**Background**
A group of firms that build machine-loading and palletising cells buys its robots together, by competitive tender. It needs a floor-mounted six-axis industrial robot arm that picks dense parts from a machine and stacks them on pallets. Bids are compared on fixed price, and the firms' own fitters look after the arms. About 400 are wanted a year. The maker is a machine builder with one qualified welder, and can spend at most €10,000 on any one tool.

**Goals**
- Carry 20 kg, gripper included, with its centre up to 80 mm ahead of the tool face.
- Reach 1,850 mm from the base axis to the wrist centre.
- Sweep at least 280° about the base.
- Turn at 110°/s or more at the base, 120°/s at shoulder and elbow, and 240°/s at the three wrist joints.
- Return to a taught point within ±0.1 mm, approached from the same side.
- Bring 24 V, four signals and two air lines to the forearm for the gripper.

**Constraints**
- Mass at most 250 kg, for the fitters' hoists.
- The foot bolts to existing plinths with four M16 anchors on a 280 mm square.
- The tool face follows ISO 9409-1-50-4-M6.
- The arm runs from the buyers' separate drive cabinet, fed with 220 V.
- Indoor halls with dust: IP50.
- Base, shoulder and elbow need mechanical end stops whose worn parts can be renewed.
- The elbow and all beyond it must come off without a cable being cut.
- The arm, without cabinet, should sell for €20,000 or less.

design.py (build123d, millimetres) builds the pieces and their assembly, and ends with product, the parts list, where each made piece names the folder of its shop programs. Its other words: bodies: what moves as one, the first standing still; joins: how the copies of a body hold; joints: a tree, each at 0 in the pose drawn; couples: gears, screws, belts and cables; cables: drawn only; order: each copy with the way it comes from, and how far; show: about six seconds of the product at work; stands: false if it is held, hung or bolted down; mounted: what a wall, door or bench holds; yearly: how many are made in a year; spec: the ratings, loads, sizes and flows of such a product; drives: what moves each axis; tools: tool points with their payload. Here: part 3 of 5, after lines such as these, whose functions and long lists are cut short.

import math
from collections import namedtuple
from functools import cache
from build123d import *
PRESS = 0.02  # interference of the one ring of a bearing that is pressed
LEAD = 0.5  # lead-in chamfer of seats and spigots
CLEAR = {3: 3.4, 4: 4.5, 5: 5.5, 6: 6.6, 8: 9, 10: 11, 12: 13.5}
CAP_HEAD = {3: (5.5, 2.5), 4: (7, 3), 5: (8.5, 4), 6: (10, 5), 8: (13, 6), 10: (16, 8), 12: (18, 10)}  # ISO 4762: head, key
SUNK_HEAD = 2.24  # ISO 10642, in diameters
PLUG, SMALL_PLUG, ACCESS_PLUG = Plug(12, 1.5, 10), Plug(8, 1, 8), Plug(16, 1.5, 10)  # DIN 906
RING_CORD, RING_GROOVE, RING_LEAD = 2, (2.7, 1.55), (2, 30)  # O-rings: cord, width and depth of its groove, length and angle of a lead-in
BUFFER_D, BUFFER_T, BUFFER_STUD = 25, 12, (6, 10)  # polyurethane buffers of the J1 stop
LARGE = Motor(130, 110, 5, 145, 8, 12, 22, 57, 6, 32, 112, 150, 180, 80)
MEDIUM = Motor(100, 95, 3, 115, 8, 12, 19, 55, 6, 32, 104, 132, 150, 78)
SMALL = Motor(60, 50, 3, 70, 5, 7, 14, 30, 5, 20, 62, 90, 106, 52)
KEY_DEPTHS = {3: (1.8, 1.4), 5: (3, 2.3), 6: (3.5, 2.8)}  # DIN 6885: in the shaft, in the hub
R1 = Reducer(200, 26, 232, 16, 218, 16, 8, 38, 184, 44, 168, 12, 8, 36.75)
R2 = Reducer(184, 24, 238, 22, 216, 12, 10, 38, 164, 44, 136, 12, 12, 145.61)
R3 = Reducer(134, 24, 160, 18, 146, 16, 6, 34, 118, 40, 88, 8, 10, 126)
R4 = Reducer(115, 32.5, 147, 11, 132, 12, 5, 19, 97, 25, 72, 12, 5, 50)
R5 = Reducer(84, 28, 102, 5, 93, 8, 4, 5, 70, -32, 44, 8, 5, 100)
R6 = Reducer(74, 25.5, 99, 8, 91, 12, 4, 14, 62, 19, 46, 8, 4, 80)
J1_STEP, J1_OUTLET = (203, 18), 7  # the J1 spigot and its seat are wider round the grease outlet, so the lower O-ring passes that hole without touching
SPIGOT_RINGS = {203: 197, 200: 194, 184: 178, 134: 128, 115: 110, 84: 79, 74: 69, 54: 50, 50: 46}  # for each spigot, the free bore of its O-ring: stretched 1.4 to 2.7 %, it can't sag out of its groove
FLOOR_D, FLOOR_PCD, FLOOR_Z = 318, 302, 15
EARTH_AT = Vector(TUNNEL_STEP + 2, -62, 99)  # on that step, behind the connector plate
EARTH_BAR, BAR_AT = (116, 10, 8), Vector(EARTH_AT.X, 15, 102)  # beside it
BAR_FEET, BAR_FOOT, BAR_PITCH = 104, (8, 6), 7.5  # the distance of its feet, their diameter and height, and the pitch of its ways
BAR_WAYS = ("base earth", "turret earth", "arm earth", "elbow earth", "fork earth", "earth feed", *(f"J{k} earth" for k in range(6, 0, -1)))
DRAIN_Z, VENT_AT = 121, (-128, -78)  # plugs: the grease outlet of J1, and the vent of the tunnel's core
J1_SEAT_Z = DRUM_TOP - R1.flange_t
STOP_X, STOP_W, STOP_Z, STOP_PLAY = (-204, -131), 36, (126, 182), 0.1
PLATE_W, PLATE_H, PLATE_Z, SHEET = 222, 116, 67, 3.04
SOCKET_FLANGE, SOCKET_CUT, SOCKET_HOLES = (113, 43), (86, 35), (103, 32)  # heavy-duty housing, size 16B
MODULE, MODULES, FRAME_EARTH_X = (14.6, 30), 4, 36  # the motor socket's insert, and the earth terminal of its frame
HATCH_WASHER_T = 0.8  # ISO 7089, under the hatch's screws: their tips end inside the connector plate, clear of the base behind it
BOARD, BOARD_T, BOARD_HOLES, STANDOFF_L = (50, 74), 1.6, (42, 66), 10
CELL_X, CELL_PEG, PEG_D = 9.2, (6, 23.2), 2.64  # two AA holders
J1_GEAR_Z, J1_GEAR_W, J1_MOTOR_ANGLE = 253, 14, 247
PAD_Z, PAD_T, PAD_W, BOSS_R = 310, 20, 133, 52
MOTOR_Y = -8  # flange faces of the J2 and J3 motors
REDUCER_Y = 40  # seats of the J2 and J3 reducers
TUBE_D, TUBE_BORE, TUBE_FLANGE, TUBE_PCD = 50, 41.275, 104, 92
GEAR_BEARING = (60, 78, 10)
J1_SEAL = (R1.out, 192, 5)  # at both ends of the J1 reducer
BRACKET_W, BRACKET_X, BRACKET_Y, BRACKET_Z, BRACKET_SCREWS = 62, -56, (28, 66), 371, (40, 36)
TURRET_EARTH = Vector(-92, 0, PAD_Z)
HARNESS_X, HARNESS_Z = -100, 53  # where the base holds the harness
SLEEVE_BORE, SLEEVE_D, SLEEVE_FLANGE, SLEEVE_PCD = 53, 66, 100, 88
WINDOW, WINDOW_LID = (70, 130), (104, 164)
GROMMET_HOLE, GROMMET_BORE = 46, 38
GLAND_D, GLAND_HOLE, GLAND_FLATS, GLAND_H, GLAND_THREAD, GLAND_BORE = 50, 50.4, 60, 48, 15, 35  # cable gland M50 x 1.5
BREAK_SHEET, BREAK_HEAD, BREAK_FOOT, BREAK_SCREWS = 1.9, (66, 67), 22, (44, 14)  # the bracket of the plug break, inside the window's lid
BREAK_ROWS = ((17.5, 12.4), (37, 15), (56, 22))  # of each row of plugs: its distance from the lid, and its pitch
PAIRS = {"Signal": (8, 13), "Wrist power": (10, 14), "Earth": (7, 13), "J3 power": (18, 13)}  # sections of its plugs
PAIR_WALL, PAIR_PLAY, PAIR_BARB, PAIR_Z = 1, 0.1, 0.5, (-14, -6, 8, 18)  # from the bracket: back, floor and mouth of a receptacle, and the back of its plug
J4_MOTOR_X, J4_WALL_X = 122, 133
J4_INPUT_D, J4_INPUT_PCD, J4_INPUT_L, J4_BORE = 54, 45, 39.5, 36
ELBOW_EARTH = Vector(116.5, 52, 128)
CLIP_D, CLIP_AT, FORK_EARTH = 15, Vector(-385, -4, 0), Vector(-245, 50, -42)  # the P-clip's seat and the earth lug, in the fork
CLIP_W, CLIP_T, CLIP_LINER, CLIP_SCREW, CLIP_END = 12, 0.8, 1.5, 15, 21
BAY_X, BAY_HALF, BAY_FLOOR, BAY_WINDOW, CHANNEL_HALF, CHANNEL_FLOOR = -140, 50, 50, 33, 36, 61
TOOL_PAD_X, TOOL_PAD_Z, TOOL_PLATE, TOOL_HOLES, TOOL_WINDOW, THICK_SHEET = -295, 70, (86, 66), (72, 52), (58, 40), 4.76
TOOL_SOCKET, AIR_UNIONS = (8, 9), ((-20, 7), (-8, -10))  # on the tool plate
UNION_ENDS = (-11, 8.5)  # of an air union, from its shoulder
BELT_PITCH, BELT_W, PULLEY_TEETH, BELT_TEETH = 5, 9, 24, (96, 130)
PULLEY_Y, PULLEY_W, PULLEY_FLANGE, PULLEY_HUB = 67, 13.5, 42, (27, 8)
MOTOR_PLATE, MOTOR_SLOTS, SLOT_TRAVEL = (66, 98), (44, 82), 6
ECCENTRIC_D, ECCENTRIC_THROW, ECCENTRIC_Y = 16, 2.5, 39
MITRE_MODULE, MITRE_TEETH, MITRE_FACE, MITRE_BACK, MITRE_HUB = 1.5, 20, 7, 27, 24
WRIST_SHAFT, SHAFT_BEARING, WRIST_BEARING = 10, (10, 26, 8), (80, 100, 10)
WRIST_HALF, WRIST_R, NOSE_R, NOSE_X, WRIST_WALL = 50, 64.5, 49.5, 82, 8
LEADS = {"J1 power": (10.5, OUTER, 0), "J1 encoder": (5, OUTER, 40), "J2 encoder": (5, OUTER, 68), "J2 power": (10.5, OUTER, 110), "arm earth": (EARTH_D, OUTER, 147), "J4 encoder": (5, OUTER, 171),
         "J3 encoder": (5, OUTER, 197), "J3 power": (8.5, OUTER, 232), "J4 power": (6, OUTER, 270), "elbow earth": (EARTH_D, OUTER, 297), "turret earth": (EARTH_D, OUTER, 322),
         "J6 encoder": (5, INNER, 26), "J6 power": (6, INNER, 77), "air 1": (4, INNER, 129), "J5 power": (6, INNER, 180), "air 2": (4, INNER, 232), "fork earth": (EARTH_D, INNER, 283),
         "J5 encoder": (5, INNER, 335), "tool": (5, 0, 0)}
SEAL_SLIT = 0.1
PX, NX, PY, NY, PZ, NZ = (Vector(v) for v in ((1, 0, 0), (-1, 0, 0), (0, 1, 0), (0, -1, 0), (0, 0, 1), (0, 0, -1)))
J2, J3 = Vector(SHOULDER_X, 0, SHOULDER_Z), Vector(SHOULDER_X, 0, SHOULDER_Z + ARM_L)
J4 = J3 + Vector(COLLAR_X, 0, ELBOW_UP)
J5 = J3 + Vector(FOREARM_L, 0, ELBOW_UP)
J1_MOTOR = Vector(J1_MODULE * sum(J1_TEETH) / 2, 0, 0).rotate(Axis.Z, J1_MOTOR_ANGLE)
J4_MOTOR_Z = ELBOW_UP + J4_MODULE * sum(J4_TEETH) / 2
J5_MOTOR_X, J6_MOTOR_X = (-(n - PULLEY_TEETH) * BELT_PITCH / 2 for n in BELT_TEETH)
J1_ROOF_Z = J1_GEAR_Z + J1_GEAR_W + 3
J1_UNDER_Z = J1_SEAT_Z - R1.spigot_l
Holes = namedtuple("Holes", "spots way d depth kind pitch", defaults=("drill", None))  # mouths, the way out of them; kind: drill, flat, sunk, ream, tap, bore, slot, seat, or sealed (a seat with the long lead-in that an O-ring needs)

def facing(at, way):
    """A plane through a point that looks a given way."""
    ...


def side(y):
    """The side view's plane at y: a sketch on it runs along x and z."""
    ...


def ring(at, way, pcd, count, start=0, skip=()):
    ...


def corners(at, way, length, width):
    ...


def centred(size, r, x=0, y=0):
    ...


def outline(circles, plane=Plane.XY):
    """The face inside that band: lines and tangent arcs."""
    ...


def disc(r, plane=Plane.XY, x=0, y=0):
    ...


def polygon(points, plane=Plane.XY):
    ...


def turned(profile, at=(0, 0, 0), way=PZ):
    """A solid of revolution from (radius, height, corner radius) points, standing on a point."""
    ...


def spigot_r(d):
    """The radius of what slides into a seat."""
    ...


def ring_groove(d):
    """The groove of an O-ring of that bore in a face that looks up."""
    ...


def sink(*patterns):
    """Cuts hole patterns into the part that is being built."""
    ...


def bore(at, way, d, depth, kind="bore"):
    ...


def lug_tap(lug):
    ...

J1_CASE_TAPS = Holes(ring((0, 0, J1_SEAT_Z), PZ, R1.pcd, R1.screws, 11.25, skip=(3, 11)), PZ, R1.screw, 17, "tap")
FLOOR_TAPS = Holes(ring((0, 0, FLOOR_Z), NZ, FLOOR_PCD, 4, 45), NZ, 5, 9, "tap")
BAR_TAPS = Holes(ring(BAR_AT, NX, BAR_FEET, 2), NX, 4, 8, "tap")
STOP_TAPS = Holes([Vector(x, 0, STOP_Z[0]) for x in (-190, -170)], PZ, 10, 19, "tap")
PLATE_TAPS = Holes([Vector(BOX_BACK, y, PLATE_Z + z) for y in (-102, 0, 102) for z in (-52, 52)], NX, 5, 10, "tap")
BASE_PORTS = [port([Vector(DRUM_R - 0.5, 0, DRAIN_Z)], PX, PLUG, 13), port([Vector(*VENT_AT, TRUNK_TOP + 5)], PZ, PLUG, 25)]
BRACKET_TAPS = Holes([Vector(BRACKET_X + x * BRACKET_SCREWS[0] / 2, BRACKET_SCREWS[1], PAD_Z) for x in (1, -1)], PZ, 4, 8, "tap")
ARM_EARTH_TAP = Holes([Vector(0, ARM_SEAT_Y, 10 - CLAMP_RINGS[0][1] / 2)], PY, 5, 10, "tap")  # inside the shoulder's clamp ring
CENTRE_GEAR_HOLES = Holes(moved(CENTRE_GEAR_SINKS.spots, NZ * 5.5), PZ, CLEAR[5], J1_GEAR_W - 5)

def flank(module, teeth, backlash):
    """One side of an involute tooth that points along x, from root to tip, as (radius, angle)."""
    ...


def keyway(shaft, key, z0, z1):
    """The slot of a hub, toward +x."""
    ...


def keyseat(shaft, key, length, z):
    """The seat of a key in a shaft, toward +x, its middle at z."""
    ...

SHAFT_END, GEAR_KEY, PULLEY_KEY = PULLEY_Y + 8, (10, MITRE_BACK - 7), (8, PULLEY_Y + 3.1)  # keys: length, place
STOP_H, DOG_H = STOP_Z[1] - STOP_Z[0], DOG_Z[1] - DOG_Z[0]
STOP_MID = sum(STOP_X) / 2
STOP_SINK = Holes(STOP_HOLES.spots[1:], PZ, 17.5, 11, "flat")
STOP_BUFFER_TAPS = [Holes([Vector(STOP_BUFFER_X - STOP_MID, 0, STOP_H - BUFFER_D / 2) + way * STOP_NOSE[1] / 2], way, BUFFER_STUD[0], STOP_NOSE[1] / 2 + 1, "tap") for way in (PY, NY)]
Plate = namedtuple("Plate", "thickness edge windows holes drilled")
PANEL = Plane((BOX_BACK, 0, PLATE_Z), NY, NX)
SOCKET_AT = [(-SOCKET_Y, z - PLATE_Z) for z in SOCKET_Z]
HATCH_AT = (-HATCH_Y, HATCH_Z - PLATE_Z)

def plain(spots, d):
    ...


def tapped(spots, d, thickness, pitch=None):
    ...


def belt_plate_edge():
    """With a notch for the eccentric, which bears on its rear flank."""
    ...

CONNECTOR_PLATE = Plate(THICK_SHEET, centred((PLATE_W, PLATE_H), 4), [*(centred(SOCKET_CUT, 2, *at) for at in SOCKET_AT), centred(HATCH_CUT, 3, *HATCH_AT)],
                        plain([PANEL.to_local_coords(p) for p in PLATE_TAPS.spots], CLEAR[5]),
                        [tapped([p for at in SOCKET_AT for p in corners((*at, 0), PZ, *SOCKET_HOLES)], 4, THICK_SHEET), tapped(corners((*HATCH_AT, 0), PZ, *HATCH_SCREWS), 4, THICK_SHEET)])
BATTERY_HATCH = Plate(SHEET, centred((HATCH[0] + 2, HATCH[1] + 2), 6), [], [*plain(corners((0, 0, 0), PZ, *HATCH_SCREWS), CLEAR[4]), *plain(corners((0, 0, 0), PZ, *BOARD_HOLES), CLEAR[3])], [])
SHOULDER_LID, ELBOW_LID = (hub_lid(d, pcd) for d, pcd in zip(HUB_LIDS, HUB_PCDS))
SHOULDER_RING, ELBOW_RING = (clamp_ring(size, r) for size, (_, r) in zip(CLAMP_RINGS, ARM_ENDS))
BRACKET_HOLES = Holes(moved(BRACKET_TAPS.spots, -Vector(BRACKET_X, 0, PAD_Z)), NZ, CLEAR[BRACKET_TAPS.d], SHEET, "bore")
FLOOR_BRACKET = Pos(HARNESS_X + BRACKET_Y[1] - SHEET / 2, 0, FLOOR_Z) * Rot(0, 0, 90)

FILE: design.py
FLOOR_PLATE = Plate(THICK_SHEET, [(0, 0, FLOOR_D / 2)], [], [], [Holes(ring((0, 0, THICK_SHEET), PZ, FLOOR_PCD, 4, 45), PZ, CLEAR[5], THICK_SHEET + 1, "sunk"),
                                                                tapped([(FLOOR_BRACKET * Pos(p)).position for p in BRACKET_HOLES.spots], BRACKET_TAPS.d, THICK_SHEET)])
BREAK_HOLES = Holes(ring((0, -BREAK_SCREWS[1], 0), NZ, BREAK_SCREWS[0], 2), NZ, CLEAR[4], BREAK_SHEET, "bore")
ARM_LID = Plate(SHEET, centred(WINDOW_LID, 14), [], plain(corners((0, 0, 0), PZ, WINDOW_LID[0] - 16, WINDOW_LID[1] - 20), CLEAR[5]), [tapped([-p for p in BREAK_HOLES.spots], 4, SHEET)])

BELT_PLATE = Plate(THICK_SHEET, belt_plate_edge(), [[(p.X + x * SLOT_TRAVEL / 2, p.Y, CLEAR[5] / 2) for x in (1, -1)] for p in corners((0, 0, 0), PZ, *MOTOR_SLOTS)],
                   [(0, 0, SMALL.pilot + 0.4)], [tapped(ring((0, 0, 0), PZ, SMALL.pcd, 4, 45), SMALL.screw, THICK_SHEET)])
ECCENTRIC = Plate(SHEET, [(0, 0, ECCENTRIC_D / 2)], [], [(ECCENTRIC_THROW, 0, CLEAR[5]), (-4, 0, 3)], [])  # a pin in the small hole turns it
SERVICE_PLATE = Plate(THICK_SHEET, centred(TOOL_PLATE, 6), [centred((23, 12), 2, *TOOL_SOCKET)], plain(corners((0, 0, 0), PZ, *TOOL_HOLES), CLEAR[4]),
                      [tapped([Vector(TOOL_SOCKET[0] + x, TOOL_SOCKET[1]) for x in (-16.5, 16.5)], 3, THICK_SHEET), tapped([Vector(*at) for at in AIR_UNIONS], 10, THICK_SHEET, 1)])


def plate(p):
    with BuildPart() as sheet:
        extrude(outline(p.edge) if len(p.edge) > 1 else disc(p.edge[0][2]), p.thickness)
        for window in p.windows:
            extrude(outline(window), p.thickness, mode=Mode.SUBTRACT)
        sink(*(bore((x, y, 0), NZ, d, p.thickness) for x, y, d in p.holes), *p.drilled)
    return sheet.part


@cache
def make_floor_plate():
    return plate(FLOOR_PLATE)


@cache
def make_connector_plate():
    return plate(CONNECTOR_PLATE)


@cache
def make_battery_hatch():
    return plate(BATTERY_HATCH)


@cache
def make_shoulder_hub_lid():
    return plate(SHOULDER_LID)


@cache
def make_elbow_hub_lid():
    return plate(ELBOW_LID)


@cache
def make_arm_window_lid():
    return plate(ARM_LID)


@cache
def make_motor_plate():
    return plate(BELT_PLATE)


@cache
def make_belt_eccentric():
    return plate(ECCENTRIC)


@cache
def make_shoulder_clamp_ring():
    return plate(SHOULDER_RING)


@cache
def make_elbow_clamp_ring():
    return plate(ELBOW_RING)


@cache
def make_tool_plate():
    return plate(SERVICE_PLATE)


def break_row(row, *ways):
    """Each way of a row of the plug break: its kind of plug, its leads, and its place on the bracket."""
    height, pitch = BREAK_ROWS[row]
    return [(kind, leads, (k - (len(ways) - 1) / 2) * pitch, height) for k, (kind, *leads) in enumerate(ways)]


def pair_outline(kind, wall, x=0, y=0):
    return centred([size + 2 * wall for size in PAIRS[kind]], 0.5, x, y)


BREAK = [*break_row(0, *(("Signal", f"J{k} encoder") for k in (3, 4, 5, 6)), ("Signal", "tool")),
         *break_row(1, *(("Wrist power", f"J{k} power") for k in (4, 5, 6)), ("Earth", "elbow earth", "fork earth")),
         *break_row(2, ("Air", "air 1"), ("J3 power", "J3 power"), ("Air", "air 2"))]
Bracket = namedtuple("Bracket", "sheet reach corners windows eyes feet")  # its toe and back; front and rear corner circle, cut-outs and holes (x, z, d) of the head; holes of the foot
FLOOR_ANGLE, TURRET_ANGLE = (Bracket(SHEET, BRACKET_Y, centred((BRACKET_W, BRACKET_W), 22, 0, eye)[1:3], [], [(0, eye, GROMMET_HOLE)], BRACKET_HOLES) for eye in (HARNESS_Z - FLOOR_Z, BRACKET_Z - PAD_Z))
PLUG_ANGLE = Bracket(BREAK_SHEET, (-BREAK_FOOT, BREAK_SHEET), centred(BREAK_HEAD, 4, 0, BREAK_HEAD[1] / 2)[1:3],
                     [pair_outline(kind, PAIR_WALL + PAIR_PLAY, x, z) for kind, _, x, z in BREAK if kind in PAIRS], [(x, z, 10.2) for kind, _, x, z in BREAK if kind == "Air"], BREAK_HOLES)
BRACKET_BEND = 3


def bracket_ends(b):
    (front, _, r), (rear, _, s) = b.corners
    return rear - s, front + r


def harness_bracket(b):
    """An angle whose head takes a grommet or plugs."""
    (toe, back), (rear, front), inner, top = b.reach, bracket_ends(b), b.reach[1] - b.sheet, 200
    with BuildPart() as bracket:
        with BuildSketch(Plane.YZ.offset(rear - 1)) as section:
            Polygon((toe, 0), (back, 0), (back, top), (inner, top), (inner, b.sheet), (toe, b.sheet), align=None)
            fillet(section.vertices().sort_by_distance((back, 0, 0))[0], BRACKET_BEND + b.sheet)
            fillet(section.vertices().sort_by_distance((inner, b.sheet, 0))[0], BRACKET_BEND)
        extrude(amount=front - rear + 2)
        extrude(outline([*b.corners, (rear + 1, -5, 1), (front - 1, -5, 1)], side(back + 1)), back - toe + 2, mode=Mode.INTERSECT)
        for window in b.windows:
            extrude(outline(window, side(back)), b.sheet, mode=Mode.SUBTRACT)
        sink(*(bore((x, back, z), PY, d, b.sheet) for x, z, d in b.eyes), b.feet)
    return bracket.part


@cache
def make_plug_bracket():
    """Carries the plug break in the upper arm, and comes out with the window's lid."""
    return harness_bracket(PLUG_ANGLE)


@cache
def make_floor_bracket():
    """Holds the harness behind the sockets, at the lower end of the length that J1 twists."""
    return harness_bracket(FLOOR_ANGLE)


@cache
def make_turret_bracket():
    """Stands on the turret, and carries the harness out behind the shoulder."""
    return harness_bracket(TURRET_ANGLE)


@cache
def make_battery_board():
    """Carries the two cells that keep the encoders' turn counts."""
    with BuildPart() as board:
        with BuildSketch():
            Rectangle(*BOARD)
            with GridLocations(*BOARD_HOLES, 2, 2):
                Circle(1.6, mode=Mode.SUBTRACT)
            with Locations((CELL_X, 0), (-CELL_X, 0)), Locations(CELL_PEG, -Vector(CELL_PEG)):
                Circle(PEG_D / 2, mode=Mode.SUBTRACT)
        extrude(amount=BOARD_T)
    return board.part


# ==== Servo motors (bought): flange face on z = 0, shaft toward +z, plugs toward +x
def shaft_tap(m):
    d = {22: 8, 19: 6, 14: 5}[m.shaft]
    return Holes([Vector(0, 0, m.shaft_l)], PZ, d, 2.6 * d, "tap")


def key_place(m):
    return m.shaft_l - 3 - m.key_l / 2


def motor_section(m, z):
    """The stator's square, with its corners cleared for the screws."""
    half, notch = m.frame / 2, m.pcd / 2 * math.sqrt(0.5) - CAP_HEAD[m.screw][0] / 2 - 1
    corner = [(half - 2, notch - 2, 2), (notch + 5, notch + 5, -5), (notch - 2, half - 2, 2)]
    return outline([(a * x - b * y, b * x + a * y, r) for a, b in ((1, 0), (0, 1), (-1, 0), (0, -1)) for x, y, r in corner], Plane.XY.offset(z))


@cache
def make_motor_stator(m):
    half = m.frame / 2
    with BuildPart() as stator:
        with BuildSketch() as flange:
            Rectangle(m.frame, m.frame)
            chamfer(flange.vertices(), m.frame / 16)
        extrude(amount=-m.flange)
        extrude(motor_section(m, -m.stator), m.stator - m.flange)
        add(turned([(0, 0), (spigot_r(m.pilot), 0), (spigot_r(m.pilot), m.pilot_l - LEAD), (m.pilot / 2 - LEAD, m.pilot_l), (0, m.pilot_l)]))
        if m is LARGE:
            add(turned(ring_groove(m.pilot + 1)), mode=Mode.SUBTRACT)
            sink(*(bore(way * half + NZ * (m.stator - 14), way, 8, 12) for way in (PY, NY)))  # for eye bolts; their threads aren't drawn
        if m is not SMALL:
            with PolarLocations(half, 4):  # cooling flutes
                with Locations([(0, y * m.frame / 13, -m.stator * 0.48) for y in (-2.6, -1.6, 1.6, 2.6)]):
                    Box(4, m.frame / 26, m.stator * 0.62, mode=Mode.SUBTRACT)
        sink(Holes(ring((0, 0, 0), PZ, m.pcd, 4, 45), PZ, CLEAR[m.screw], m.flange, "bore"), bore((0, 0, m.pilot_l), PZ, m.shaft + 3.2, m.stator + m.pilot_l), bore((0, 0, -m.flange), PZ, half + 1, m.stator - 2 * m.flange))
    return stator.part


@cache
def make_motor_rotor(m):
    r, core = (m.shaft - 0.01) / 2, m.frame / 4
    with BuildPart() as rotor:
        add(turned([(0, 8 - m.length), (4, 8 - m.length), (4, 1 - m.brake), (r + 1.5, 1 - m.brake), (r + 1.5, m.flange + 0.5 - m.stator), (core, m.flange + 0.5 - m.stator), (core, -m.flange - 0.5),
                    (r + 1.5, -m.flange - 0.5), (r + 1.5, m.pilot_l + 1), (r, m.pilot_l + 1), (r, m.shaft_l - LEAD), (r - LEAD, m.shaft_l), (0, m.shaft_l)]))
        keyseat(m.shaft, m.key, m.key_l, key_place(m))
        sink(shaft_tap(m))
    return rotor.part


@cache
def make_motor_brake(m):
    with BuildPart() as brake:
        if m is LARGE:
            r = m.frame / 2 - 3
            add(turned([(0, -m.brake), (r - 10, -m.brake), (r, 8 - m.brake, 4), (r, -m.stator), (0, -m.stator)]))
            with Locations((0, 0, 14 - m.brake)), PolarLocations(r, 40):  # fins
                Box(9, 4, 30, mode=Mode.SUBTRACT)
            with Locations((0, 0, -m.brake)), PolarLocations(m.cap / 2 + 6, 4, 45):  # tie screws
                Cylinder(4, 9)
        else:
            extrude(motor_section(m, -m.brake), m.brake - m.stator)
        sink(bore((0, 0, -m.stator), PZ, m.shaft + 3.2, m.brake - m.stator))
    return brake.part


@cache
def make_motor_encoder(m):
    with BuildPart() as encoder:
        with BuildSketch(Plane.XY.offset(-m.length)):
            Circle(m.cap / 2)
            with Locations((m.frame / 4, 0)):
                Rectangle(m.frame / 2, m.cap * (0.36 if m is LARGE else 0.6))
        extrude(amount=m.length - m.brake)
        chamfer(encoder.faces().sort_by(Axis.Z)[0].edges(), 1.5)
        sink(bore((0, 0, -m.brake), PZ, 9, m.length - m.brake - 7))
    return encoder.part


def plug_places(m):
    """The middles of the power plug and the encoder plug."""
    if m is LARGE:
        return Vector(m.frame + 3, 0, 18 - m.stator), Vector(m.frame / 2 + 20, 0, 15 - m.length)
    aside = m.frame / 8 * (m is MEDIUM)
    return Vector(m.frame / 2 + 6, aside, 16 - m.brake), Vector(m.frame / 2 + 5, -aside, 8 - m.length)


@cache
def make_power_plug(m):
    at = plug_places(m)[0]
    with BuildPart() as plug:
        if m is LARGE:  # round plug with a coupling nut and an angled back shell
            foot, reach = Vector(m.frame / 2, 0, at.Z), at.X - m.frame / 2
            extrude(outline(centred((26, 34), 3), facing(foot, PX)), 8)
            add(turned([(0, 8), (13, 8), (13, 20), (17.5, 21), (17.5, 36), (14, 37), (14, 42), (16.5, 43), (16.5, 50), (14, 51), (14, reach), (0, reach)], foot, PX))
            add(turned([(0, -16), (16, -16, 12), (16, 14), (13, 15), (13, 24), (9, 34), (0, 34)], at, PY))
        else:
            with Locations(at):
                Box(12, 20, 18)
            chamfer(plug.faces().sort_by(Axis.X)[-1].edges(), 2)
    return plug.part


@cache
def make_encoder_plug(m):
    at = plug_places(m)[1]
    with BuildPart() as plug:
        if m is LARGE:
            add(turned([(0, -20), (9, -20), (9, -6), (10, -5), (10, 10), (8, 11), (8, 18), (6, 20), (0, 20)], at, PX))
        else:
            with Locations(at):
                Box(10, 16, 12)
            chamfer(plug.faces().sort_by(Axis.X)[-1].edges(), 2)
    return plug.part


# ==== Reducers (bought): the flange seats on z = 0
CASE_START = {R1: 11.25, R2: 15, R3: 11.25, R4: 15, R5: 0, R6: 15}
INPUT_D, INPUT_WEB = 36, 17
R1_TUBE_TAPS = Holes(ring((0, 0, -R1.spigot_l), NZ, TUBE_PCD, 4, 45), NZ, 5, 12, "tap")
R1_SEAL_SEATS = [bore((0, 0, z), way, *J1_SEAL[1:]) for z, way in ((-R1.spigot_l, NZ), (R1.body_h, PZ))]
SLEEVE_TOP = J1_GEAR_Z + 3 - J1_SEAT_Z
SLEEVE_TAPS = Holes(ring((0, 0, SLEEVE_TOP), PZ, SLEEVE_PCD, 6), PZ, 5, 10, "tap")
R4_INPUT_TAPS = Holes(ring((0, 0, -J4_INPUT_L), NZ, J4_INPUT_PCD, 6), NZ, 4, 6, "tap")
R5_SHAFT_TAP = Holes([Vector(0, 0, SHAFT_END - CHANNEL_FLOOR)], PZ, 4, 10, "tap")


def spigot_rings(r):
    """The height of each O-ring, and the spigot's size there; the J1 reducer has one on each side of its grease outlet."""
    return ((-22, r.spigot), (-6, J1_STEP[0])) if r is R1 else ((-6, r.spigot),)


def spigot_profile(r):
    """From the lead-in of each step, past its O-ring's groove, to the flange's outer face."""
    (width, depth), steps = RING_GROOVE, []
    for (z, d), low in zip(spigot_rings(r), (-r.spigot_l, 0.3 - J1_STEP[1])):
        spigot = spigot_r(d)
        steps += [(spigot_r(r.spigot), low)] * bool(steps) + [(spigot - 1, low), (spigot, low + 1)]
        steps += [(spigot - inward * depth, z + up * width / 2) for inward, up in ((0, -1), (1, -1), (1, 1), (0, 1))]
    return [*steps, (spigot, 0), (r.flange / 2, 0), (r.flange / 2, r.flange_t - LEAD), (r.flange / 2 - LEAD, r.flange_t)]


def case_holes(r):
    return Holes(ring((0, 0, r.flange_t), PZ, r.pcd, r.screws, CASE_START[r], (3, 11) if r is R1 else ()), PZ, CLEAR[r.screw], r.flange_t, "bore")


def output_taps(r):
    way = NZ if r is R5 else PZ
    return Holes(ring((0, 0, r.out_h), way, r.out_pcd, r.out_screws, 180 / r.out_screws), way, r.out_screw, 2 * r.out_screw + 1, "tap")


def output_pin(r):
    large = r in (R1, R2, R3)
    return Holes([Vector(r.out_pcd / 2, 0, r.out_h)], output_taps(r).way, 6 if large else 4, 8 if large else 6, "bore")


@cache
def make_cycloidal_case(r):
    """The pin ring, with the two angular-contact bearings of the joint."""
    inner, body = r.out / 2 + 0.4, r.spigot / 2
    with BuildPart() as case:
        add(turned([(inner, -r.spigot_l), *spigot_profile(r), (body, r.flange_t), (body, r.body_h - 1), (body - 1, r.body_h), (inner, r.body_h)]))
        sink(case_holes(r))
        if r is R1:
            sink(bore((J1_STEP[0] / 2, 0, DRAIN_Z - J1_SEAT_Z), PX, J1_OUTLET, J1_STEP[0] / 2 - inner + 1), *R1_SEAL_SEATS)
    return case.part


@cache
def make_cycloidal_output(r):
    """The carrier, with its cranks and lobed discs."""
    rim, hole = spigot_r(r.out), (SLEEVE_D + 2 if r is R1 else INPUT_D + 2) / 2
    with BuildPart() as carrier:
        add(turned([(hole, -r.spigot_l), (rim, -r.spigot_l), (rim, r.out_h - LEAD), (rim - LEAD, r.out_h), (hole, r.out_h)]))
        sink(output_pin(r))
        if r is R1:
            sink(Holes(output_taps(r).spots, PZ, CLEAR[r.out_screw], r.out_h + r.spigot_l, "bore"), R1_TUBE_TAPS, bore((0, 0, -r.spigot_l), NZ, GEAR_BEARING[1], GEAR_BEARING[2] + 4, "seat"))
        else:
            sink(output_taps(r), Holes(ring((0, 0, -r.spigot_l), NZ, r.out * 0.62, 3, 90), NZ, r.out / 5, 3, "bore"))
    return carrier.part


@cache
def make_centre_sleeve():
    """The hollow input of the J1 reducer."""
    journal, low, flange = (GEAR_BEARING[0] + PRESS) / 2, 4 - R1.spigot_l, spigot_r(SLEEVE_FLANGE)
    with BuildPart() as sleeve:
        add(turned([(SLEEVE_BORE / 2, low), (journal - LEAD, low), (journal, low + LEAD), (journal, low + GEAR_BEARING[2]), (SLEEVE_D / 2, low + GEAR_BEARING[2]), (SLEEVE_D / 2, SLEEVE_TOP - 10),
                    (flange, SLEEVE_TOP - 10), (flange, SLEEVE_TOP - LEAD), (flange - LEAD, SLEEVE_TOP), (SLEEVE_BORE / 2, SLEEVE_TOP)]))
        sink(SLEEVE_TAPS)
    return sleeve.part


@cache
def make_input_gear(m):
    """Comes with a solid cycloidal reducer, bored for its motor; from the motor's flange face."""
    r, end, screw = INPUT_D / 2, m.shaft_l + INPUT_WEB + 10, shaft_tap(m).d
    with BuildPart() as gear:
        add(turned([(0, 12), (r, 12), (r, end - 1), (r - 1, end), (0, end)]))
        sink(bore((0, 0, 12), NZ, m.shaft, m.shaft_l - 12, "seat"), bore((0, 0, end), PZ, CLEAR[screw], 40), bore((0, 0, end), PZ, CAP_HEAD[screw][0] + 1, 10))
        keyway(m.shaft, m.key, 12, m.shaft_l)
    return gear.part


def wave_generator(r, z):
    """The oval cam with its thin bearing."""
    with BuildSketch(Plane.XY.offset(z)) as cam:
        Ellipse(r.spigot * 0.36, r.spigot * 0.35)
    extrude(cam.sketch, 9)


@cache
def make_strain_wave_housing(r):
    """The rigid ring, with the crossed-roller bearing of the joint."""
    inner, body, cam = r.out / 2 + 0.4, r.spigot / 2, r.spigot * 0.36 + 0.5
    outside = spigot_profile(r)
    profile = {R4: [(22.4, -r.spigot_l), *outside, (body, r.flange_t), (body, r.body_h), (inner, r.body_h), (inner, 2), (22.4, 2), (22.4, -5), (cam, -5), (cam, -16), (22.4, -16)],
               R5: [(inner, -r.spigot_l), *outside, (10, r.flange_t), (10, 2), (7.3, 2), (7.3, -2), (cam, -2), (cam, -14), (inner, -14)],
               R6: [(7.3, -52), (17, -52), (18, -51), (18, -r.spigot_l), *outside, (body, r.flange_t), (body, r.body_h), (inner, r.body_h), (inner, 2), (cam, 2), (cam, -10), (7.3, -10)]}[r]
    with BuildPart() as housing:
        add(turned(profile))
        sink(case_holes(r))
    return housing.part


@cache
def make_strain_wave_output(r):
    rim, hole = spigot_r(r.out), 22.4 if r is R4 else 0
    inside, way = (-14.3, -1) if r is R5 else (2.3, 1)
    with BuildPart() as output:
        add(turned([(hole, inside), (rim, inside), (rim, r.out_h - way * LEAD), (rim - LEAD, r.out_h), (hole, r.out_h)]))
        sink(output_taps(r), output_pin(r))
    return output.part


@cache
def make_strain_wave_input(r):
    shaft = (WRIST_SHAFT - 0.01) / 2
    with BuildPart() as part:
        if r is R4:
            end = spigot_r(J4_INPUT_D)
            add(turned([(0, -J4_INPUT_L), (end - LEAD, -J4_INPUT_L), (end, LEAD - J4_INPUT_L), (end, -r.spigot_l - 0.4), (22, -r.spigot_l - 0.4), (22, r.out_h - 1), (0, r.out_h - 1)]))
            wave_generator(r, -15)
            sink(bore((0, 0, r.out_h), PZ, J4_BORE, 80), R4_INPUT_TAPS)
        elif r is R5:
            top = SHAFT_END - CHANNEL_FLOOR
            add(turned([(0, -14), (7, -14), (7, 3), (shaft, 3), (shaft, top - LEAD), (shaft - LEAD, top), (0, top)]))
            wave_generator(r, -13)
            keyseat(WRIST_SHAFT, 3, PULLEY_KEY[0], PULLEY_KEY[1] - CHANNEL_FLOOR)
            sink(R5_SHAFT_TAP)
        else:
            low, shoulder = 11 - NOSE_X, MITRE_BACK - NOSE_X
            add(turned([(0, low), (shaft - LEAD, low), (shaft, low + LEAD), (shaft, shoulder), (7, shoulder), (7, 2), (0, 2)]))
            wave_generator(r, -8)
            keyseat(WRIST_SHAFT, 3, GEAR_KEY[0], GEAR_KEY[1] - NOSE_X)
    return part.part


# ==== Belt drives and mitre gears (bought)
PULLEY_R, PITCH_LINE = PULLEY_TEETH * BELT_PITCH / math.tau, 0.572
MOTOR_PULLEY_TAP = Holes([Vector(PULLEY_HUB[0] / 2, 0, -PULLEY_HUB[1] / 2)], PX, 4, 5, "tap")
MITRE_TAP = Holes([Vector(MITRE_HUB / 2, 0, MITRE_BACK - 4)], PX, 4, 6, "tap")


@cache
def make_pulley(shaft, key):
    """HTD 5M. The motor's has a hub and two flanges; the wrist's has a sunk end screw and no outer flange, so that the belt slides on."""
    tip, hub, length = PULLEY_R - PITCH_LINE, *(PULLEY_HUB if shaft == SMALL.shaft else (14, 3))
    with BuildPart() as pulley:
        with BuildSketch(Plane.XY.offset(1.25)):
            Circle(tip)
            with PolarLocations(tip, PULLEY_TEETH, 180 / PULLEY_TEETH):
                SlotOverall(4.4, 3.2, mode=Mode.SUBTRACT)
        extrude(amount=PULLEY_W - 1.25)
        for z in (0, PULLEY_W - 1.25) if shaft == SMALL.shaft else (0,):
            extrude(disc(PULLEY_FLANGE / 2, Plane.XY.offset(z)), 1.25)
        extrude(disc(hub / 2), -length)
        sink(bore((0, 0, -length), NZ, shaft, 30), MOTOR_PULLEY_TAP if shaft == SMALL.shaft else bore((0, 0, PULLEY_W), PZ, 16, 5))
        keyway(shaft, key, -length, PULLEY_W)
    return pulley.part


@cache
def make_belt(teeth):
    """Round two equal pulleys, the first at the origin and the second along +x."""
    run, turn = (teeth - PULLEY_TEETH) * BELT_PITCH / 2, math.pi * PULLEY_R

    def at(s, out):
        far, s = divmod(s, run + turn)
        a = max(s - run, 0) / PULLEY_R
        x, y = min(s, run) + (PULLEY_R + out) * math.sin(a), (PULLEY_R + out) * math.cos(a)
        return (run - x, -y) if far else (x, y)

    tooth = ((-1.5, -PITCH_LINE), (-0.8, -PITCH_LINE - 1.9), (0.8, -PITCH_LINE - 1.9), (1.5, -PITCH_LINE))
    with BuildPart() as belt:
        extrude(outline([(0, 0, PULLEY_R + 1.2), (run, 0, PULLEY_R + 1.2)]), BELT_W)
        extrude(polygon([at((k + 0.5) * BELT_PITCH + s, out) for k in range(teeth) for s, out in tooth]), BELT_W, dir=PZ, mode=Mode.SUBTRACT)
    return belt.part


@cache
def make_mitre_gear():
    """Straight bevel teeth; the cones' apex is the origin."""
    m, r, slant = MITRE_MODULE, MITRE_MODULE * MITRE_TEETH / 2, math.sqrt(0.5)
    toe, spur = 1 - MITRE_FACE * slant / r, MITRE_TEETH / slant
    back = lambda out, across=0: Vector(r + out * slant, across, r - out * slant)
    sides = [(a * math.cos(math.pi / spur - t) - m * spur / 2, a * math.sin(math.pi / spur - t)) for a, t in flank(m, spur, 0.15 * m)]
    gap = [*(back(u, -v) for u, v in sides), back(2 * m, -sides[-1][1]), back(2 * m, sides[-1][1]), *(back(u, v) for u, v in sides[::-1])]
    tip, root = back(m), back(-1.4 * m)
    with BuildPart() as gear:
        add(turned([(0, root.Z * toe), (root.X * toe, root.Z * toe), (tip.X * toe, tip.Z * toe), (tip.X, tip.Z), (MITRE_HUB / 2, 2 * r - MITRE_HUB / 2), (MITRE_HUB / 2, MITRE_BACK), (0, MITRE_BACK)]))
        cut = Solid.make_loft([Wire.make_polygon([p * f for p in gap]) for f in (toe - 0.05, 1.05)], ruled=True)
        add([cut.rotate(Axis.Z, (k + 0.5) * 360 / MITRE_TEETH) for k in range(MITRE_TEETH)], mode=Mode.SUBTRACT)
        sink(bore((0, 0, MITRE_BACK), PZ, WRIST_SHAFT, MITRE_BACK), MITRE_TAP)
        keyway(WRIST_SHAFT, 3, 0, MITRE_BACK)
    return gear.part


# ==== Bearings, seals and fasteners (bought)
LUG_W, LUG_T, LUG_TUBE, LUG_BORE, LUG_L, SPRING_WASHER_T = 8.5, 1.7, 4.8, 3.1, 20, 1.2
LUG_MOUTH = Vector(LUG_L - LUG_W / 2, 0, LUG_TUBE / 2)


@cache
def make_bearing_ring(size, outer):
    """The balls are drawn as one ring on the inner race"""
    d, od, w = size
    split, ball = (d + od) / 4 - 1, (od - d) / 10
    r0, r1 = (split + 0.1, od / 2) if outer else (d / 2, split)
    with BuildPart() as race:
        add(turned([(r0, 0), (r1, 0), (r1, w), (r0, w)]))
        chamfer(race.edges().filter_by(GeomType.CIRCLE).group_by(SortBy.RADIUS)[-outer], 0.3)
        with Locations((0, 0, w / 2)):
            Torus(split + 0.5, ball + 0.1 * outer, mode=Mode.SUBTRACT if outer else Mode.ADD)
    return race.part


@cache
def make_o_ring(d):
    with BuildPart() as seal:
        Torus((d + RING_CORD) / 2, RING_CORD / 2)
    return seal.part


def make_spigot_ring(d):
    """An O-ring as it sits, stretched onto the root of its groove."""
    return make_o_ring(2 * (spigot_r(d) - RING_GROOVE[1]))


@cache
def make_lip_seal(size):
    """Its open side looks up, and its lip presses on the shaft. The rim is drawn as it sits in its bore"""
    (d, od, w), h = size, (size[1] - size[0]) / 2
    case = [(0.93, 0), (1, 0.1), (1, 0.9), (0.93, 1), (0.76, 1), (0.72, 0.95), (0.72, 0.28)]
    lip = [(0.3, 0.28), (0.25, 0.42), (0.3, 0.56), (0.36, 0.88), (0.23, 0.95), (-0.03, 0.72), (0.2, 0.28), (0.22, 0)]
    with BuildPart() as seal:
        add(turned([*((d / 2 + a * h, b * w) for a, b in case), *((d / 2 + a * w, b * w) for a, b in lip)]))
    return seal.part


@cache
def make_grommet():
    r, hole = GROMMET_BORE / 2, GROMMET_HOLE / 2
    with BuildPart() as grommet:
        add(turned([(r, -3, 1), (hole + 4, -3, 2), (hole + 4, 0), (hole, 0), (hole, SHEET), (hole + 4, SHEET), (hole + 4, SHEET + 3, 2), (r, SHEET + 3, 1)]))
    return grommet.part


@cache
def make_tube_bush(bore_d, hole, rim):
    """Lines the mouth of a cable tube; its rim stands on z = 0."""
    r, seat = bore_d / 2, (hole + PRESS) / 2
    with BuildPart() as bush:
        add(turned([(r, -10, 0.5), (seat - LEAD, -10), (seat, -9), (seat, 0), (rim / 2, 0), (rim / 2, 3, 0.5), (r, 3, 2.5)]))
    return bush.part


@cache
def make_lead_seal(d, height, leads):
    """A soft bung, 2 larger than its hole. It is slit from each hole to the next one out or to the rim, so leads with plugs are laid in from the side; its seat squeezes the slits shut."""
    spots = [Vector(x, y) for x, y, _ in leads]
    with BuildPart() as seal:
        with BuildSketch():
            Circle(d / 2 + 1)
            for at, (_, _, lead) in zip(spots, leads):
                outer = [p for p in spots if p.length > at.length + 2]
                to = min(outer, key=lambda p: round((p - at).length, 1)) if outer else at.normalized() * d
                across = (to - at).normalized().cross(PZ) * SEAL_SLIT / 2
                add(polygon([at + across, to + across, to - across, at - across]), mode=Mode.SUBTRACT)
                with Locations(at):
                    Circle(lead / 2 - 0.4, mode=Mode.SUBTRACT)
        extrude(amount=height)
    return seal.part


def hexagon(across, z, height):
    with BuildSketch(Plane.XY.offset(z)) as flats:
        RegularPolygon(across / 2, 6, major_radius=False)
    extrude(flats.sketch, height)


@cache
def make_cable_gland():
    """Body, seal and dome nut, tightened; the panel's face is z = 0."""
    r, dome = GLAND_D / 2, GLAND_FLATS / 2 - 1
    with BuildPart() as gland:
        add(turned([(0, -GLAND_THREAD), (r - 0.7, -GLAND_THREAD), (r, 0.7 - GLAND_THREAD), (r, 0), (dome, 0), (dome, GLAND_H, 10), (0, GLAND_H)]))
        hexagon(GLAND_FLATS, 1, 10.5)
        hexagon(GLAND_FLATS, 12.5, 18)
        sink(bore((0, 0, GLAND_H), PZ, GLAND_BORE, GLAND_H + GLAND_THREAD), bore((0, 0, -GLAND_THREAD), NZ, GLAND_BORE + 6, GLAND_THREAD, "seat"))
    return gland.part


@cache
def make_gland_nut():
    with BuildPart() as nut:
        hexagon(GLAND_FLATS, 0, 10)
        sink(bore((0, 0, 0), NZ, GLAND_D, 10))
    return nut.part


CLIP_UP = CLIP_D / 2 + CLIP_LINER + CLIP_T


@cache
def make_clip_band():
    """The bundle runs along y, over the origin; both legs lie on z = 0."""
    with BuildPart() as band:
        with BuildSketch(Plane.XZ):
            Rectangle(CLIP_END, 2 * CLIP_T, align=Align.MIN)
            with Locations((0, CLIP_UP)):
                Circle(CLIP_UP)
                Circle(CLIP_UP - CLIP_T, mode=Mode.SUBTRACT)
        extrude(amount=CLIP_W / 2, both=True)
        sink(bore((CLIP_SCREW, 0, 0), NZ, 5.3, 2 * CLIP_T))
    return band.part


@cache
def make_clip_liner():
    r, half = CLIP_D / 2, CLIP_W / 2
    with BuildPart() as liner:
        add(turned([(r, -half, 0.5), (r + CLIP_LINER, -half), (r + CLIP_LINER, half), (r, half, 0.5)], (0, 0, CLIP_UP), PY))
    return liner.part


@cache
def make_buffer(d):
    """Polyurethane, bonded to a steel disc with a stud."""
    stud, length = BUFFER_STUD
    with BuildPart() as buffer:
        add(turned([(0, -length), (0.4 * stud, -length), (stud / 2, 0.1 * stud - length), (stud / 2, 0), (d / 2, 0), (d / 2, BUFFER_T, 2), (0, BUFFER_T)]))
    return buffer.part


@cache
def make_block_buffer(b):
    """It is bonded to its plate; the screw goes in through its middle."""
    with BuildPart() as buffer:
        extrude(outline(centred((b.height, b.width), 2), Plane.XY.offset(b.plate)), b.length)
        fillet(buffer.faces().sort_by(Axis.Z)[-1].edges(), 1)
        sink(bore((0, 0, b.plate), NZ, CAP_HEAD[b.screw][0] + 1, b.length))
    return buffer.part


@cache
def make_buffer_plate(b):
    return plate(Plate(b.plate, centred((b.height, b.width), 2), [], [(0, 0, CLEAR[b.screw])], []))


def hex_socket(across, z, depth):
    with BuildSketch(Plane.XY.offset(z)) as socket:
        RegularPolygon(across / 2, 6, major_radius=False)
    extrude(socket.sketch, -depth, mode=Mode.SUBTRACT)


@cache
def make_screw(d, length):
    head, key = CAP_HEAD[d]
    with BuildPart() as screw:
        add(turned([(0, -length), (0.4 * d, -length), (d / 2, 0.1 * d - length), (d / 2, 0), (head / 2, 0), (head / 2, 0.9 * d), (head / 2 - 0.1 * d, d), (0, d)]))
        hex_socket(key, d, 0.55 * d)
    return screw.part


@cache
def make_countersunk_screw(d, length):
    head = SUNK_HEAD * d / 2
    with BuildPart() as screw:
        add(turned([(0, -length), (0.4 * d, -length), (d / 2, 0.1 * d - length), (d / 2, d / 2 - head), (head, 0), (0, 0)]))
        hex_socket(0.6 * d, 0, 0.4 * d)
    return screw.part


@cache
def make_set_screw(d, length):
    with BuildPart() as screw:
        add(turned([(0, -length), (0.4 * d, -length), (d / 2, 0.1 * d - length), (d / 2, 0), (0, 0)]))
        hex_socket(d / 2, 0, 0.45 * length)
    return screw.part


@cache
def make_washer(d, od, t):
    with BuildPart() as washer:
        add(turned([(d / 2, 0), (od / 2, 0), (od / 2, t), (d / 2, t)]))
    return washer.part


@cache
def make_spring_washer():
    """DIN 127 B for M5, pressed flat."""
    with BuildPart() as washer:
        add(make_washer(5.6, 9.2, SPRING_WASHER_T))
        with Locations(Location((4.6, 0, SPRING_WASHER_T / 2), (30, 0, 0))):
            Box(4.6, 0.3, 4 * SPRING_WASHER_T, mode=Mode.SUBTRACT)
    return washer.part


@cache
def make_earth_lug():
    """A copper tube, pressed flat and pierced at one end; the wire leaves along +x."""
    half, r, end = LUG_W / 2, LUG_TUBE / 2, LUG_MOUTH.X
    with BuildPart() as lug:
        with BuildSketch():
            Circle(half)
            Rectangle(half + 1, LUG_W, align=(Align.MIN, Align.CENTER))
        extrude(amount=LUG_T)
        loft([outline(centred((LUG_W, LUG_T), 0.3, 0, LUG_T / 2), Plane.YZ.offset(half + 1)), outline(centred((LUG_TUBE, LUG_TUBE), r - 0.1, 0, r), Plane.YZ.offset(end - 7))])
        extrude(outline(centred((LUG_TUBE, LUG_TUBE), r - 0.1, 0, r), Plane.YZ.offset(end)), -7)
        sink(bore((0, 0, 0), NZ, 5.3, LUG_T), bore(LUG_MOUTH, PX, LUG_BORE, 6.5))
    return lug.part


@cache
def make_dowel(d, length):
    with BuildPart() as pin:
        Cylinder(d / 2, length, align=(Align.CENTER, Align.CENTER, Align.MIN))
        chamfer(pin.edges().filter_by(GeomType.CIRCLE), d / 10)
    return pin.part


@cache
def make_key(width, length):
    with BuildPart() as key:
        with BuildSketch():
            SlotOverall(length, width)
        extrude(amount=width)
    return key.part


@cache
def make_standoff(across=5.5, thread=3):
    up = (Align.CENTER, Align.CENTER, Align.MIN)
    with BuildPart() as standoff:
        Cylinder(0.59 * across, STANDOFF_L, align=up)
        chamfer(standoff.edges().filter_by(GeomType.CIRCLE), 0.08 * across)  # turned ends, which cut the hexagon's corners
        with BuildSketch():
            RegularPolygon(across / 2, 6, major_radius=False, rotation=30)
        extrude(amount=STANDOFF_L, mode=Mode.INTERSECT)
        Cylinder(thread / 2, STANDOFF_L, align=up, mode=Mode.SUBTRACT)
    return standoff.part


# ==== Connectors (bought)
SOCKET_BODY, SOCKET_FOOT, SOCKET_BEHIND, SOCKET_FLOOR, LEVER_PIVOT, LEVER_L = (92, 41, 34), 5, 15, 26, 18, 33
MODULE_X = [(k - (MODULES - 1) / 2) * MODULE[0] for k in range(MODULES)]  # of J1, J2, J3 and the wrist


@cache
def make_socket(pins):
    """Bulkhead housing with its insert; the panel's face is z = 0. The motors' has a frame for pin modules and the signals' has sleeves, so neither takes the other's hood."""
    with BuildPart() as socket:
        extrude(outline(centred(SOCKET_FLANGE, 4)), SOCKET_FOOT)
        extrude(outline(centred(SOCKET_BODY[:2], 4)), SOCKET_BODY[2])
        extrude(outline(centred((SOCKET_CUT[0] - 2, SOCKET_CUT[1] - 2), 2)), -SOCKET_BEHIND)
        extrude(disc(3, Plane.YZ, 0, LEVER_PIVOT), SOCKET_BODY[0] / 2 + 3, both=True)
        extrude(outline(centred((SOCKET_CUT[0] - 2, SOCKET_CUT[1] - 2), 2), Plane.XY.offset(SOCKET_FLOOR)), SOCKET_BODY[2], mode=Mode.SUBTRACT)
        with BuildSketch(Plane.XY.offset(SOCKET_FLOOR)):
            if pins:
                Rectangle(MODULES * MODULE[0], MODULE[1])
            else:
                with GridLocations(5.5, 7, 14, 4):
                    Circle(1.2)
        extrude(amount=-SOCKET_FLOOR - SOCKET_BEHIND if pins else -6, mode=Mode.SUBTRACT)
        if pins:
            sink(bore((FRAME_EARTH_X, 0, -SOCKET_BEHIND), NZ, LUG_BORE, 8))
        sink(Holes(corners((0, 0, 0), PZ, *SOCKET_HOLES), NZ, CLEAR[4], SOCKET_FOOT, "bore"))
    return socket.part


@cache
def make_socket_module(motors):
    """Five pins for each motor: U, V, W and the brake's two. It clips into the socket's frame with its cable on."""
    with BuildPart() as module:
        extrude(outline(centred(MODULE, 1), Plane.XY.offset(-SOCKET_BEHIND)), SOCKET_BEHIND + SOCKET_FLOOR)
        with BuildSketch(Plane.XY.offset(SOCKET_FLOOR)):
            with GridLocations(4.6, 6, motors, 5):
                Circle(1.5 if motors == 1 else 0.8)
        extrude(amount=6)
    return module.part


@cache
def make_socket_lever():
    """The stirrup that locks the hood; it turns about x."""
    half = SOCKET_BODY[0] / 2
    with BuildPart() as lever:
        extrude(outline([(0, 0, 11), (0, LEVER_L, 6), (-16, LEVER_L - 12, 5)], Plane.YZ), half + 2, both=True)
        with Locations((0, 0, LEVER_L - 40)):
            Box(2 * half + 0.4, 80, 76, mode=Mode.SUBTRACT)
        extrude(disc(3, Plane.YZ), half + 3, both=True, mode=Mode.SUBTRACT)
        with Locations((0, 0, LEVER_L + 6)), GridLocations(16, 0, 5, 1):  # ribbed grip
            Box(10, 40, 8, mode=Mode.SUBTRACT)
    return lever.part

@cache
def make_tool_socket():
    with BuildPart() as socket:
        extrude(outline(centred((40, 15), 3)), 2)
        extrude(outline(centred((24, 14), 2)), 12)
        extrude(outline(centred((22, 11), 2)), -12)
        extrude(outline(centred((20, 9), 2), Plane.XY.offset(12)), -4, mode=Mode.SUBTRACT)
        sink(Holes([Vector(x, 0, 0) for x in (-16.5, 16.5)], NZ, CLEAR[3], 2, "bore"), bore((0, 0, -12), NZ, LEADS["tool"][0], 4))
    return socket.part


@cache
def make_air_union():
    low, top = UNION_ENDS
    with BuildPart() as union:
        with BuildSketch():
            RegularPolygon(6, 6, major_radius=False)
        extrude(amount=4)
        add(turned([(0, low), (4.4, low), (4.4, -6), (5, -6), (5, 4), (4, 4), (4, 7), (5, 7), (5, top), (0, top)]))
        sink(bore((0, 0, 9), PZ, 4, 21))
    return union.part


@cache
def make_union_nut():
    with BuildPart() as nut:
        hexagon(13, 0, 4)
        sink(bore((0, 0, 0), NZ, 10, 4))
    return nut.part


def keyed_section(kind, play, z):
    """Of a plug: one corner is cut off, so it goes in one way only."""
    x, y = (size / 2 + play for size in PAIRS[kind])
    return polygon([(-x, -y), (x, -y), (x, y - 2), (x - 2, y), (-x, y)], Plane.XY.offset(z))


@cache
def make_receptacle(kind):
    """It snaps into its bracket, whose underside is z = 0, with two barbed arms."""
    (back, floor, mouth, _), (width, height), arm = PAIR_Z, PAIRS[kind], 3
    wall, catch = height / 2 + PAIR_WALL, BREAK_SHEET + PAIR_PLAY / 2
    with BuildPart() as receptacle:
        extrude(outline(pair_outline(kind, PAIR_WALL), Plane.XY.offset(back)), mouth - back)
        extrude(outline(centred((width, 2 * wall + 2), 0.5)), -1.5)
        extrude(keyed_section(kind, PAIR_PLAY / 2, floor), mouth - floor, mode=Mode.SUBTRACT)
        with Locations((0, 0, floor)), GridLocations(arm + 0.5, 0, 2, 1):
            Box(0.5, 3 * wall, mouth - floor, align=(Align.CENTER, Align.CENTER, Align.MIN), mode=Mode.SUBTRACT)
        barb = polygon([(wall, catch), (wall + PAIR_PLAY + PAIR_BARB, catch), (wall, catch + 3)], Plane.YZ)
        extrude([barb, barb.rotate(Axis.Z, 180)], arm / 2, both=True)
    return receptacle.part


@cache
def make_break_plug(kind):
    """Its contacts and its latch aren't drawn"""
    _, floor, mouth, back = PAIR_Z
    with BuildPart() as plug:
        extrude(keyed_section(kind, 0, floor), back - floor)
        chamfer(plug.faces().sort_by(Axis.Z)[0].edges(), LEAD)
        extrude(outline(pair_outline(kind, 0), Plane.XY.offset(mouth + 1)), back - mouth - 1)
    return plug.part


def bar_way(name):
    """The mouth of a conductor's hole in the earth bar."""
    return Vector((BAR_WAYS.index(name) - (len(BAR_WAYS) - 1) / 2) * BAR_PITCH, EARTH_BAR[1] / 2, BAR_FOOT[1] + EARTH_BAR[2] / 2)


@cache
def make_earth_bar():
    """Brass, on two feet that stand on z = 0; each conductor has a hole and a screw of its own."""
    (foot, rise), top, up = BAR_FOOT, BAR_FOOT[1] + EARTH_BAR[2], (Align.CENTER, Align.CENTER, Align.MIN)
    with BuildPart() as bar:
        with Locations((0, 0, rise)):
            Box(*EARTH_BAR, align=up)
        with GridLocations(BAR_FEET, 0, 2, 1):
            Cylinder(foot / 2, rise, align=up)
            Cylinder(CLEAR[BAR_TAPS.d] / 2, top, align=up, mode=Mode.SUBTRACT)
        with Locations((0, 0, top)), GridLocations(BAR_PITCH, 0, len(BAR_WAYS), 1):  # slotted heads
            Cylinder(3, 2.5, align=up)
            with Locations((0, 0, 2.5)):
                Box(1, 6, 2.4, mode=Mode.SUBTRACT)
        sink(Holes([bar_way(name) for name in BAR_WAYS], PY, LUG_BORE, EARTH_BAR[1], "bore"))
    return bar.part


# ==== Where each copy stands, and on which body
# Cap screws are of class 12.9, and all screws go in with threadlocker.
# O-rings close the output faces of J2, J3 and J4.
# Flange sealant closes those of J1 and J5, the J1 tube flange, the flanges of the J3 and J4 motors, and all covers, lids and plates; it isn't drawn
# The J1 to J3 reducers and the J1, J4 and mitre gears run in lithium gear grease of NLGI 00, changed through two plugs each; the strain wave units come greased.
PLACES, BODIES, SCREW_SIZES = {}, {}, {}


def place(name, body, *planes):
    """Notes copies of a piece, and gives their names."""
    places = PLACES.setdefault(name, [])
    names = [f"{name}-{len(places) + k + 1}" for k in range(len(planes))]
    places += [p.location if isinstance(p, Plane) else p for p in planes]
    BODIES.setdefault(body, []).extend(names)
    return names


def screws(body, holes, grip, length, frame=Location(), d=None, painted=False):
    """Cap screws over a hole pattern, their heads a grip above its mouths."""
    d = d or holes.d
    name = f"{'Painted screw' if painted else 'Screw'} M{d}x{length}"
    SCREW_SIZES[name] = d, length
    return place(name, body, *(frame * facing(p + holes.way * grip, holes.way).location for p in holes.spots))


def plugs(body, holes, frame=Location(), sunk=0):
    name = {PLUG.d: "Screw plug", SMALL_PLUG.d: "Small screw plug", ACCESS_PLUG.d: "Access plug"}[holes.d]
    return place(name, body, *(frame * facing(p - holes.way * sunk, holes.way).location for p in holes.spots))


def buffers(name, body, taps, frame=Location()):
    """Gives each buffer with the way that it looks."""
    return [(place(name, body, frame * facing(holes.spots[0], holes.way).location), holes.way) for holes in taps]


def block_buffers(name, body, lugs, length, frame=Location()):
    """Gives each with its plate, and then its screw, with the way that they come from."""
    found = []
    for lug in lugs:
        tap = lug_tap(lug)
        at = frame * facing(tap.spots[0], tap.way).location
        found += [(place(name, body, at) + place(f"{name} plate", body, at), PY), (screws(body, tap, lug.buffer.plate, length, frame), tap.way)]
    return found


def gland(body, frame):
    """Clamps the harness where it passes a wall; the wall's outer face is z = 0."""
    return place("Cable gland", body, frame), place("Gland nut", body, frame * Pos(0, 0, -SHEET) * Rot(180, 0, 0))


def dowel(body, holes, frame=Location()):
    length = 16 if holes.d == 6 else 10
    return place(f"Dowel {holes.d}x{length}", body, frame * facing(holes.spots[0] - holes.way * length / 2, holes.way).location)


def key(body, frame, shaft, width, length, z):
    return place(f"Key {width}x{length}", body, frame * Plane((shaft / 2 - KEY_DEPTHS[width][0], 0, z), PZ, PX).location)


def set_screw(body, frame, holes, shaft, width, length):
    """Its tip bears on the key."""
    top = shaft / 2 - KEY_DEPTHS[width][0] + width + length
    return place(f"Set screw M{holes.d}x{length}", body, frame * facing((top, 0, holes.spots[0].Z), PX).location)


def bearing(name, outer_body, inner_body, frame):
    return place(f"{name} outer ring", outer_body, frame) + place(f"{name} inner ring", inner_body, frame)


MOTORS = {"Large motor": LARGE, "Medium motor": MEDIUM, "Small motor": SMALL}


def motor(name, body, rotor_body, frame, turn=0):
    """Gives its stator, rotor and other parts, and then its key."""
    m, spun = MOTORS[name], frame * Rot(0, 0, turn)
    parts = place(f"{name} stator", body, frame) + place(f"{name} rotor", rotor_body, spun)
    parts += [c for part in ("brake", "encoder", "power plug", "encoder plug") for c in place(f"{name} {part}", body, frame)]
    return parts, key(rotor_body, spun, m.shaft, m.key, m.key_l, key_place(m))


def o_ring(body, d, frame):
    return place(f"O-ring {d}x{RING_CORD}", body, frame)


def spigot_ring(body, r, frame):
    return [c for z, d in spigot_rings(r) for c in o_ring(body, SPIGOT_RINGS[d], frame * Pos(0, 0, z))]


def face_ring(body, d, frame):
    return o_ring(body, d, frame * Pos(0, 0, -0.6))


def earth_screw(body, frame):
    """A lug on bare metal, a plain and a spring washer, and their screw."""
    stack = (("Earth lug", 0), ("Washer M5", LUG_T), ("Spring washer M5", LUG_T + 1))
    return [*(place(name, body, frame * Pos(0, 0, z)) for name, z in stack), screws(body, Holes([Vector()], PZ, 5, 0), LUG_T + 1 + SPRING_WASHER_T, 10, frame)]


AT_J2, AT_J3, AT_J5 = Pos(J2), Pos(J3), Pos(J5)
AT_R1, AT_R2, AT_R3 = Pos(0, 0, J1_SEAT_Z), facing(J2 + PY * REDUCER_Y, PY).location, facing(J3 + PY * REDUCER_Y, PY).location
AT_R4, AT_R5, AT_R6 = facing(J4 + NX * R4.out_h, PX).location, facing(J5 + PY * CHANNEL_FLOOR, PY).location, facing(J5 + PX * NOSE_X, PX).location
AT_M1, AT_M2, AT_M3 = Plane(J1_MOTOR + PZ * PAD_Z, NX, NZ).location, Plane(J2 + PY * MOTOR_Y, NZ, PY).location, Plane(J3 + PY * MOTOR_Y, PZ, PY).location
AT_M4 = Plane(J3 + Vector(J4_MOTOR_X, 0, J4_MOTOR_Z), NY, PX).location
AT_M5, AT_M6 = Plane(J5 + Vector(J5_MOTOR_X, BAY_FLOOR, 0), NX, PY).location, Plane(J5 + Vector(J6_MOTOR_X, -BAY_FLOOR, 0), NX, NY).location
AT_NECK, AT_CROSS, AT_CARRIER = facing(J4, PX).location, facing(J5, NY).location, facing(J5 + NY * (WRIST_HALF + 1), NY).location
AT_TOOL, AT_TOOL_PLATE = AT_R6 * Pos(0, 0, R6.out_h), Pos(J5 + Vector(TOOL_PAD_X, 0, TOOL_PAD_Z))
AT_STOP, AT_CLIP = Pos(STOP_MID, 0, STOP_Z[0]), Plane(J5 + CLIP_AT, NZ, PY).location
AT_EARTH, AT_TURRET_EARTH, AT_ARM_EARTH = Plane(EARTH_AT, NZ, NX).location, Pos(TURRET_EARTH), Plane(J2 + ARM_EARTH_TAP.spots[0], NX, PY).location
AT_ELBOW_EARTH, AT_FORK_EARTH = Plane(J3 + ELBOW_EARTH, NY, NX).location, Plane(J5 + FORK_EARTH, NX, PY).location

# Base and connectors
base = place("Base", "base", Location())
base_plugs = [plugs("base", port, sunk=0.5) for port in BASE_PORTS]
stop = place("Stop block", "base", AT_STOP)
stop_screws = screws("base", STOP_TAPS._replace(spots=STOP_TAPS.spots[:1]), STOP_H, 70) + screws("base", STOP_TAPS._replace(spots=STOP_TAPS.spots[1:]), STOP_H - STOP_SINK.depth, 60)
stop_buffers = buffers("Stop buffer", "base", STOP_BUFFER_TAPS, AT_STOP)
base_earth = earth_screw("base", AT_EARTH)
AT_BAR = facing(BAR_AT, NX).location
earth_bar = [place("Earth bar", "base", AT_BAR), screws("base", BAR_TAPS, BAR_FOOT[1] + EARTH_BAR[2], 20)]
floor = place("Floor plate", "base", facing((0, 0, FLOOR_Z), NZ))
floor_screws = place("Countersunk screw M5x12", "base", *(facing(p + NZ * THICK_SHEET, NZ) for p in FLOOR_TAPS.spots))
floor_bracket = place("Floor bracket", "base", FLOOR_BRACKET)
floor_bracket_screws = screws("base", BRACKET_HOLES._replace(way=PZ), SHEET, 8, FLOOR_BRACKET, BRACKET_TAPS.d)
floor_grommet = place("Grommet", "base", facing((HARNESS_X - SHEET / 2, 0, HARNESS_Z), PX))
panel = place("Connector plate", "base", PANEL)
panel_screws = screws("base", PLATE_TAPS, THICK_SHEET, 12)
AT_SOCKETS, AT_HATCH = [PANEL.location * Pos(*at, THICK_SHEET) for at in SOCKET_AT], PANEL.location * Pos(*HATCH_AT, THICK_SHEET)
sockets = [place(name, "base", at) + place(f"{name} lever", "base", at * Pos(0, 0, LEVER_PIVOT) * Rot(turn, 0, 0)) for name, at, turn in zip(("Signal socket", "Socket"), AT_SOCKETS, (0, -55))]
AT_MODULES = [AT_SOCKETS[1] * Pos(x, 0, 0) for x in MODULE_X]
modules = place("Socket module", "base", *AT_MODULES[:-1]) + place("Wrist socket module", "base", AT_MODULES[-1])
socket_screws = screws("base", CONNECTOR_PLATE.drilled[0], SOCKET_FOOT, 10, PANEL.location)
hatch = place("Battery hatch", "base", AT_HATCH)
hatch_washers = place("Washer M4", "base", *(PANEL.location * Pos(p + PZ * SHEET) for p in CONNECTOR_PLATE.drilled[1].spots))
hatch_screws = screws("base", CONNECTOR_PLATE.drilled[1], SHEET + HATCH_WASHER_T, 8, PANEL.location)
POSTS = corners((0, 0, 0), PZ, *BOARD_HOLES)
standoffs = place("Standoff", "base", *(AT_HATCH * Pos(p + NZ * STANDOFF_L) for p in POSTS))
post_screws = screws("base", Holes(POSTS, PZ, 3, 0), SHEET, 6, AT_HATCH)
AT_BOARD = AT_HATCH * Pos(0, 0, -STANDOFF_L) * Rot(0, 180, 0)
board = place("Battery board", "base", AT_BOARD)
board_screws = screws("base", Holes(POSTS, PZ, 3, 0), BOARD_T, 6, AT_BOARD)

# J1: pinion, centre gear, hollow cycloidal reducer
AT_GEAR = Pos(0, 0, J1_GEAR_Z) * Rot(0, 0, J1_MOTOR_ANGLE)
r1 = place("J1 reducer case", "base", AT_R1) + place("J1 reducer output", "turret", AT_R1) + place("J1 reducer sleeve", "centre gear", AT_R1 * Rot(0, 0, J1_MOTOR_ANGLE))
r1_seals = place("J1 reducer seal", "base", *(AT_R1 * facing(seat.spots[0], -seat.way).location for seat in R1_SEAL_SEATS))
r1_ring, r1_screws = spigot_ring("base", R1, AT_R1), screws("base", J1_CASE_TAPS, R1.flange_t, 30, painted=True)
centre_gear = place("Centre gear", "centre gear", AT_GEAR)
centre_gear_screws = screws("centre gear", CENTRE_GEAR_HOLES, 0, 12, AT_GEAR, 5)
lower_bearing, upper_bearing = (bearing("Gear bearing", "turret", "centre gear", Pos(0, 0, z)) for z in (J1_UNDER_Z + 4, J1_ROOF_Z))
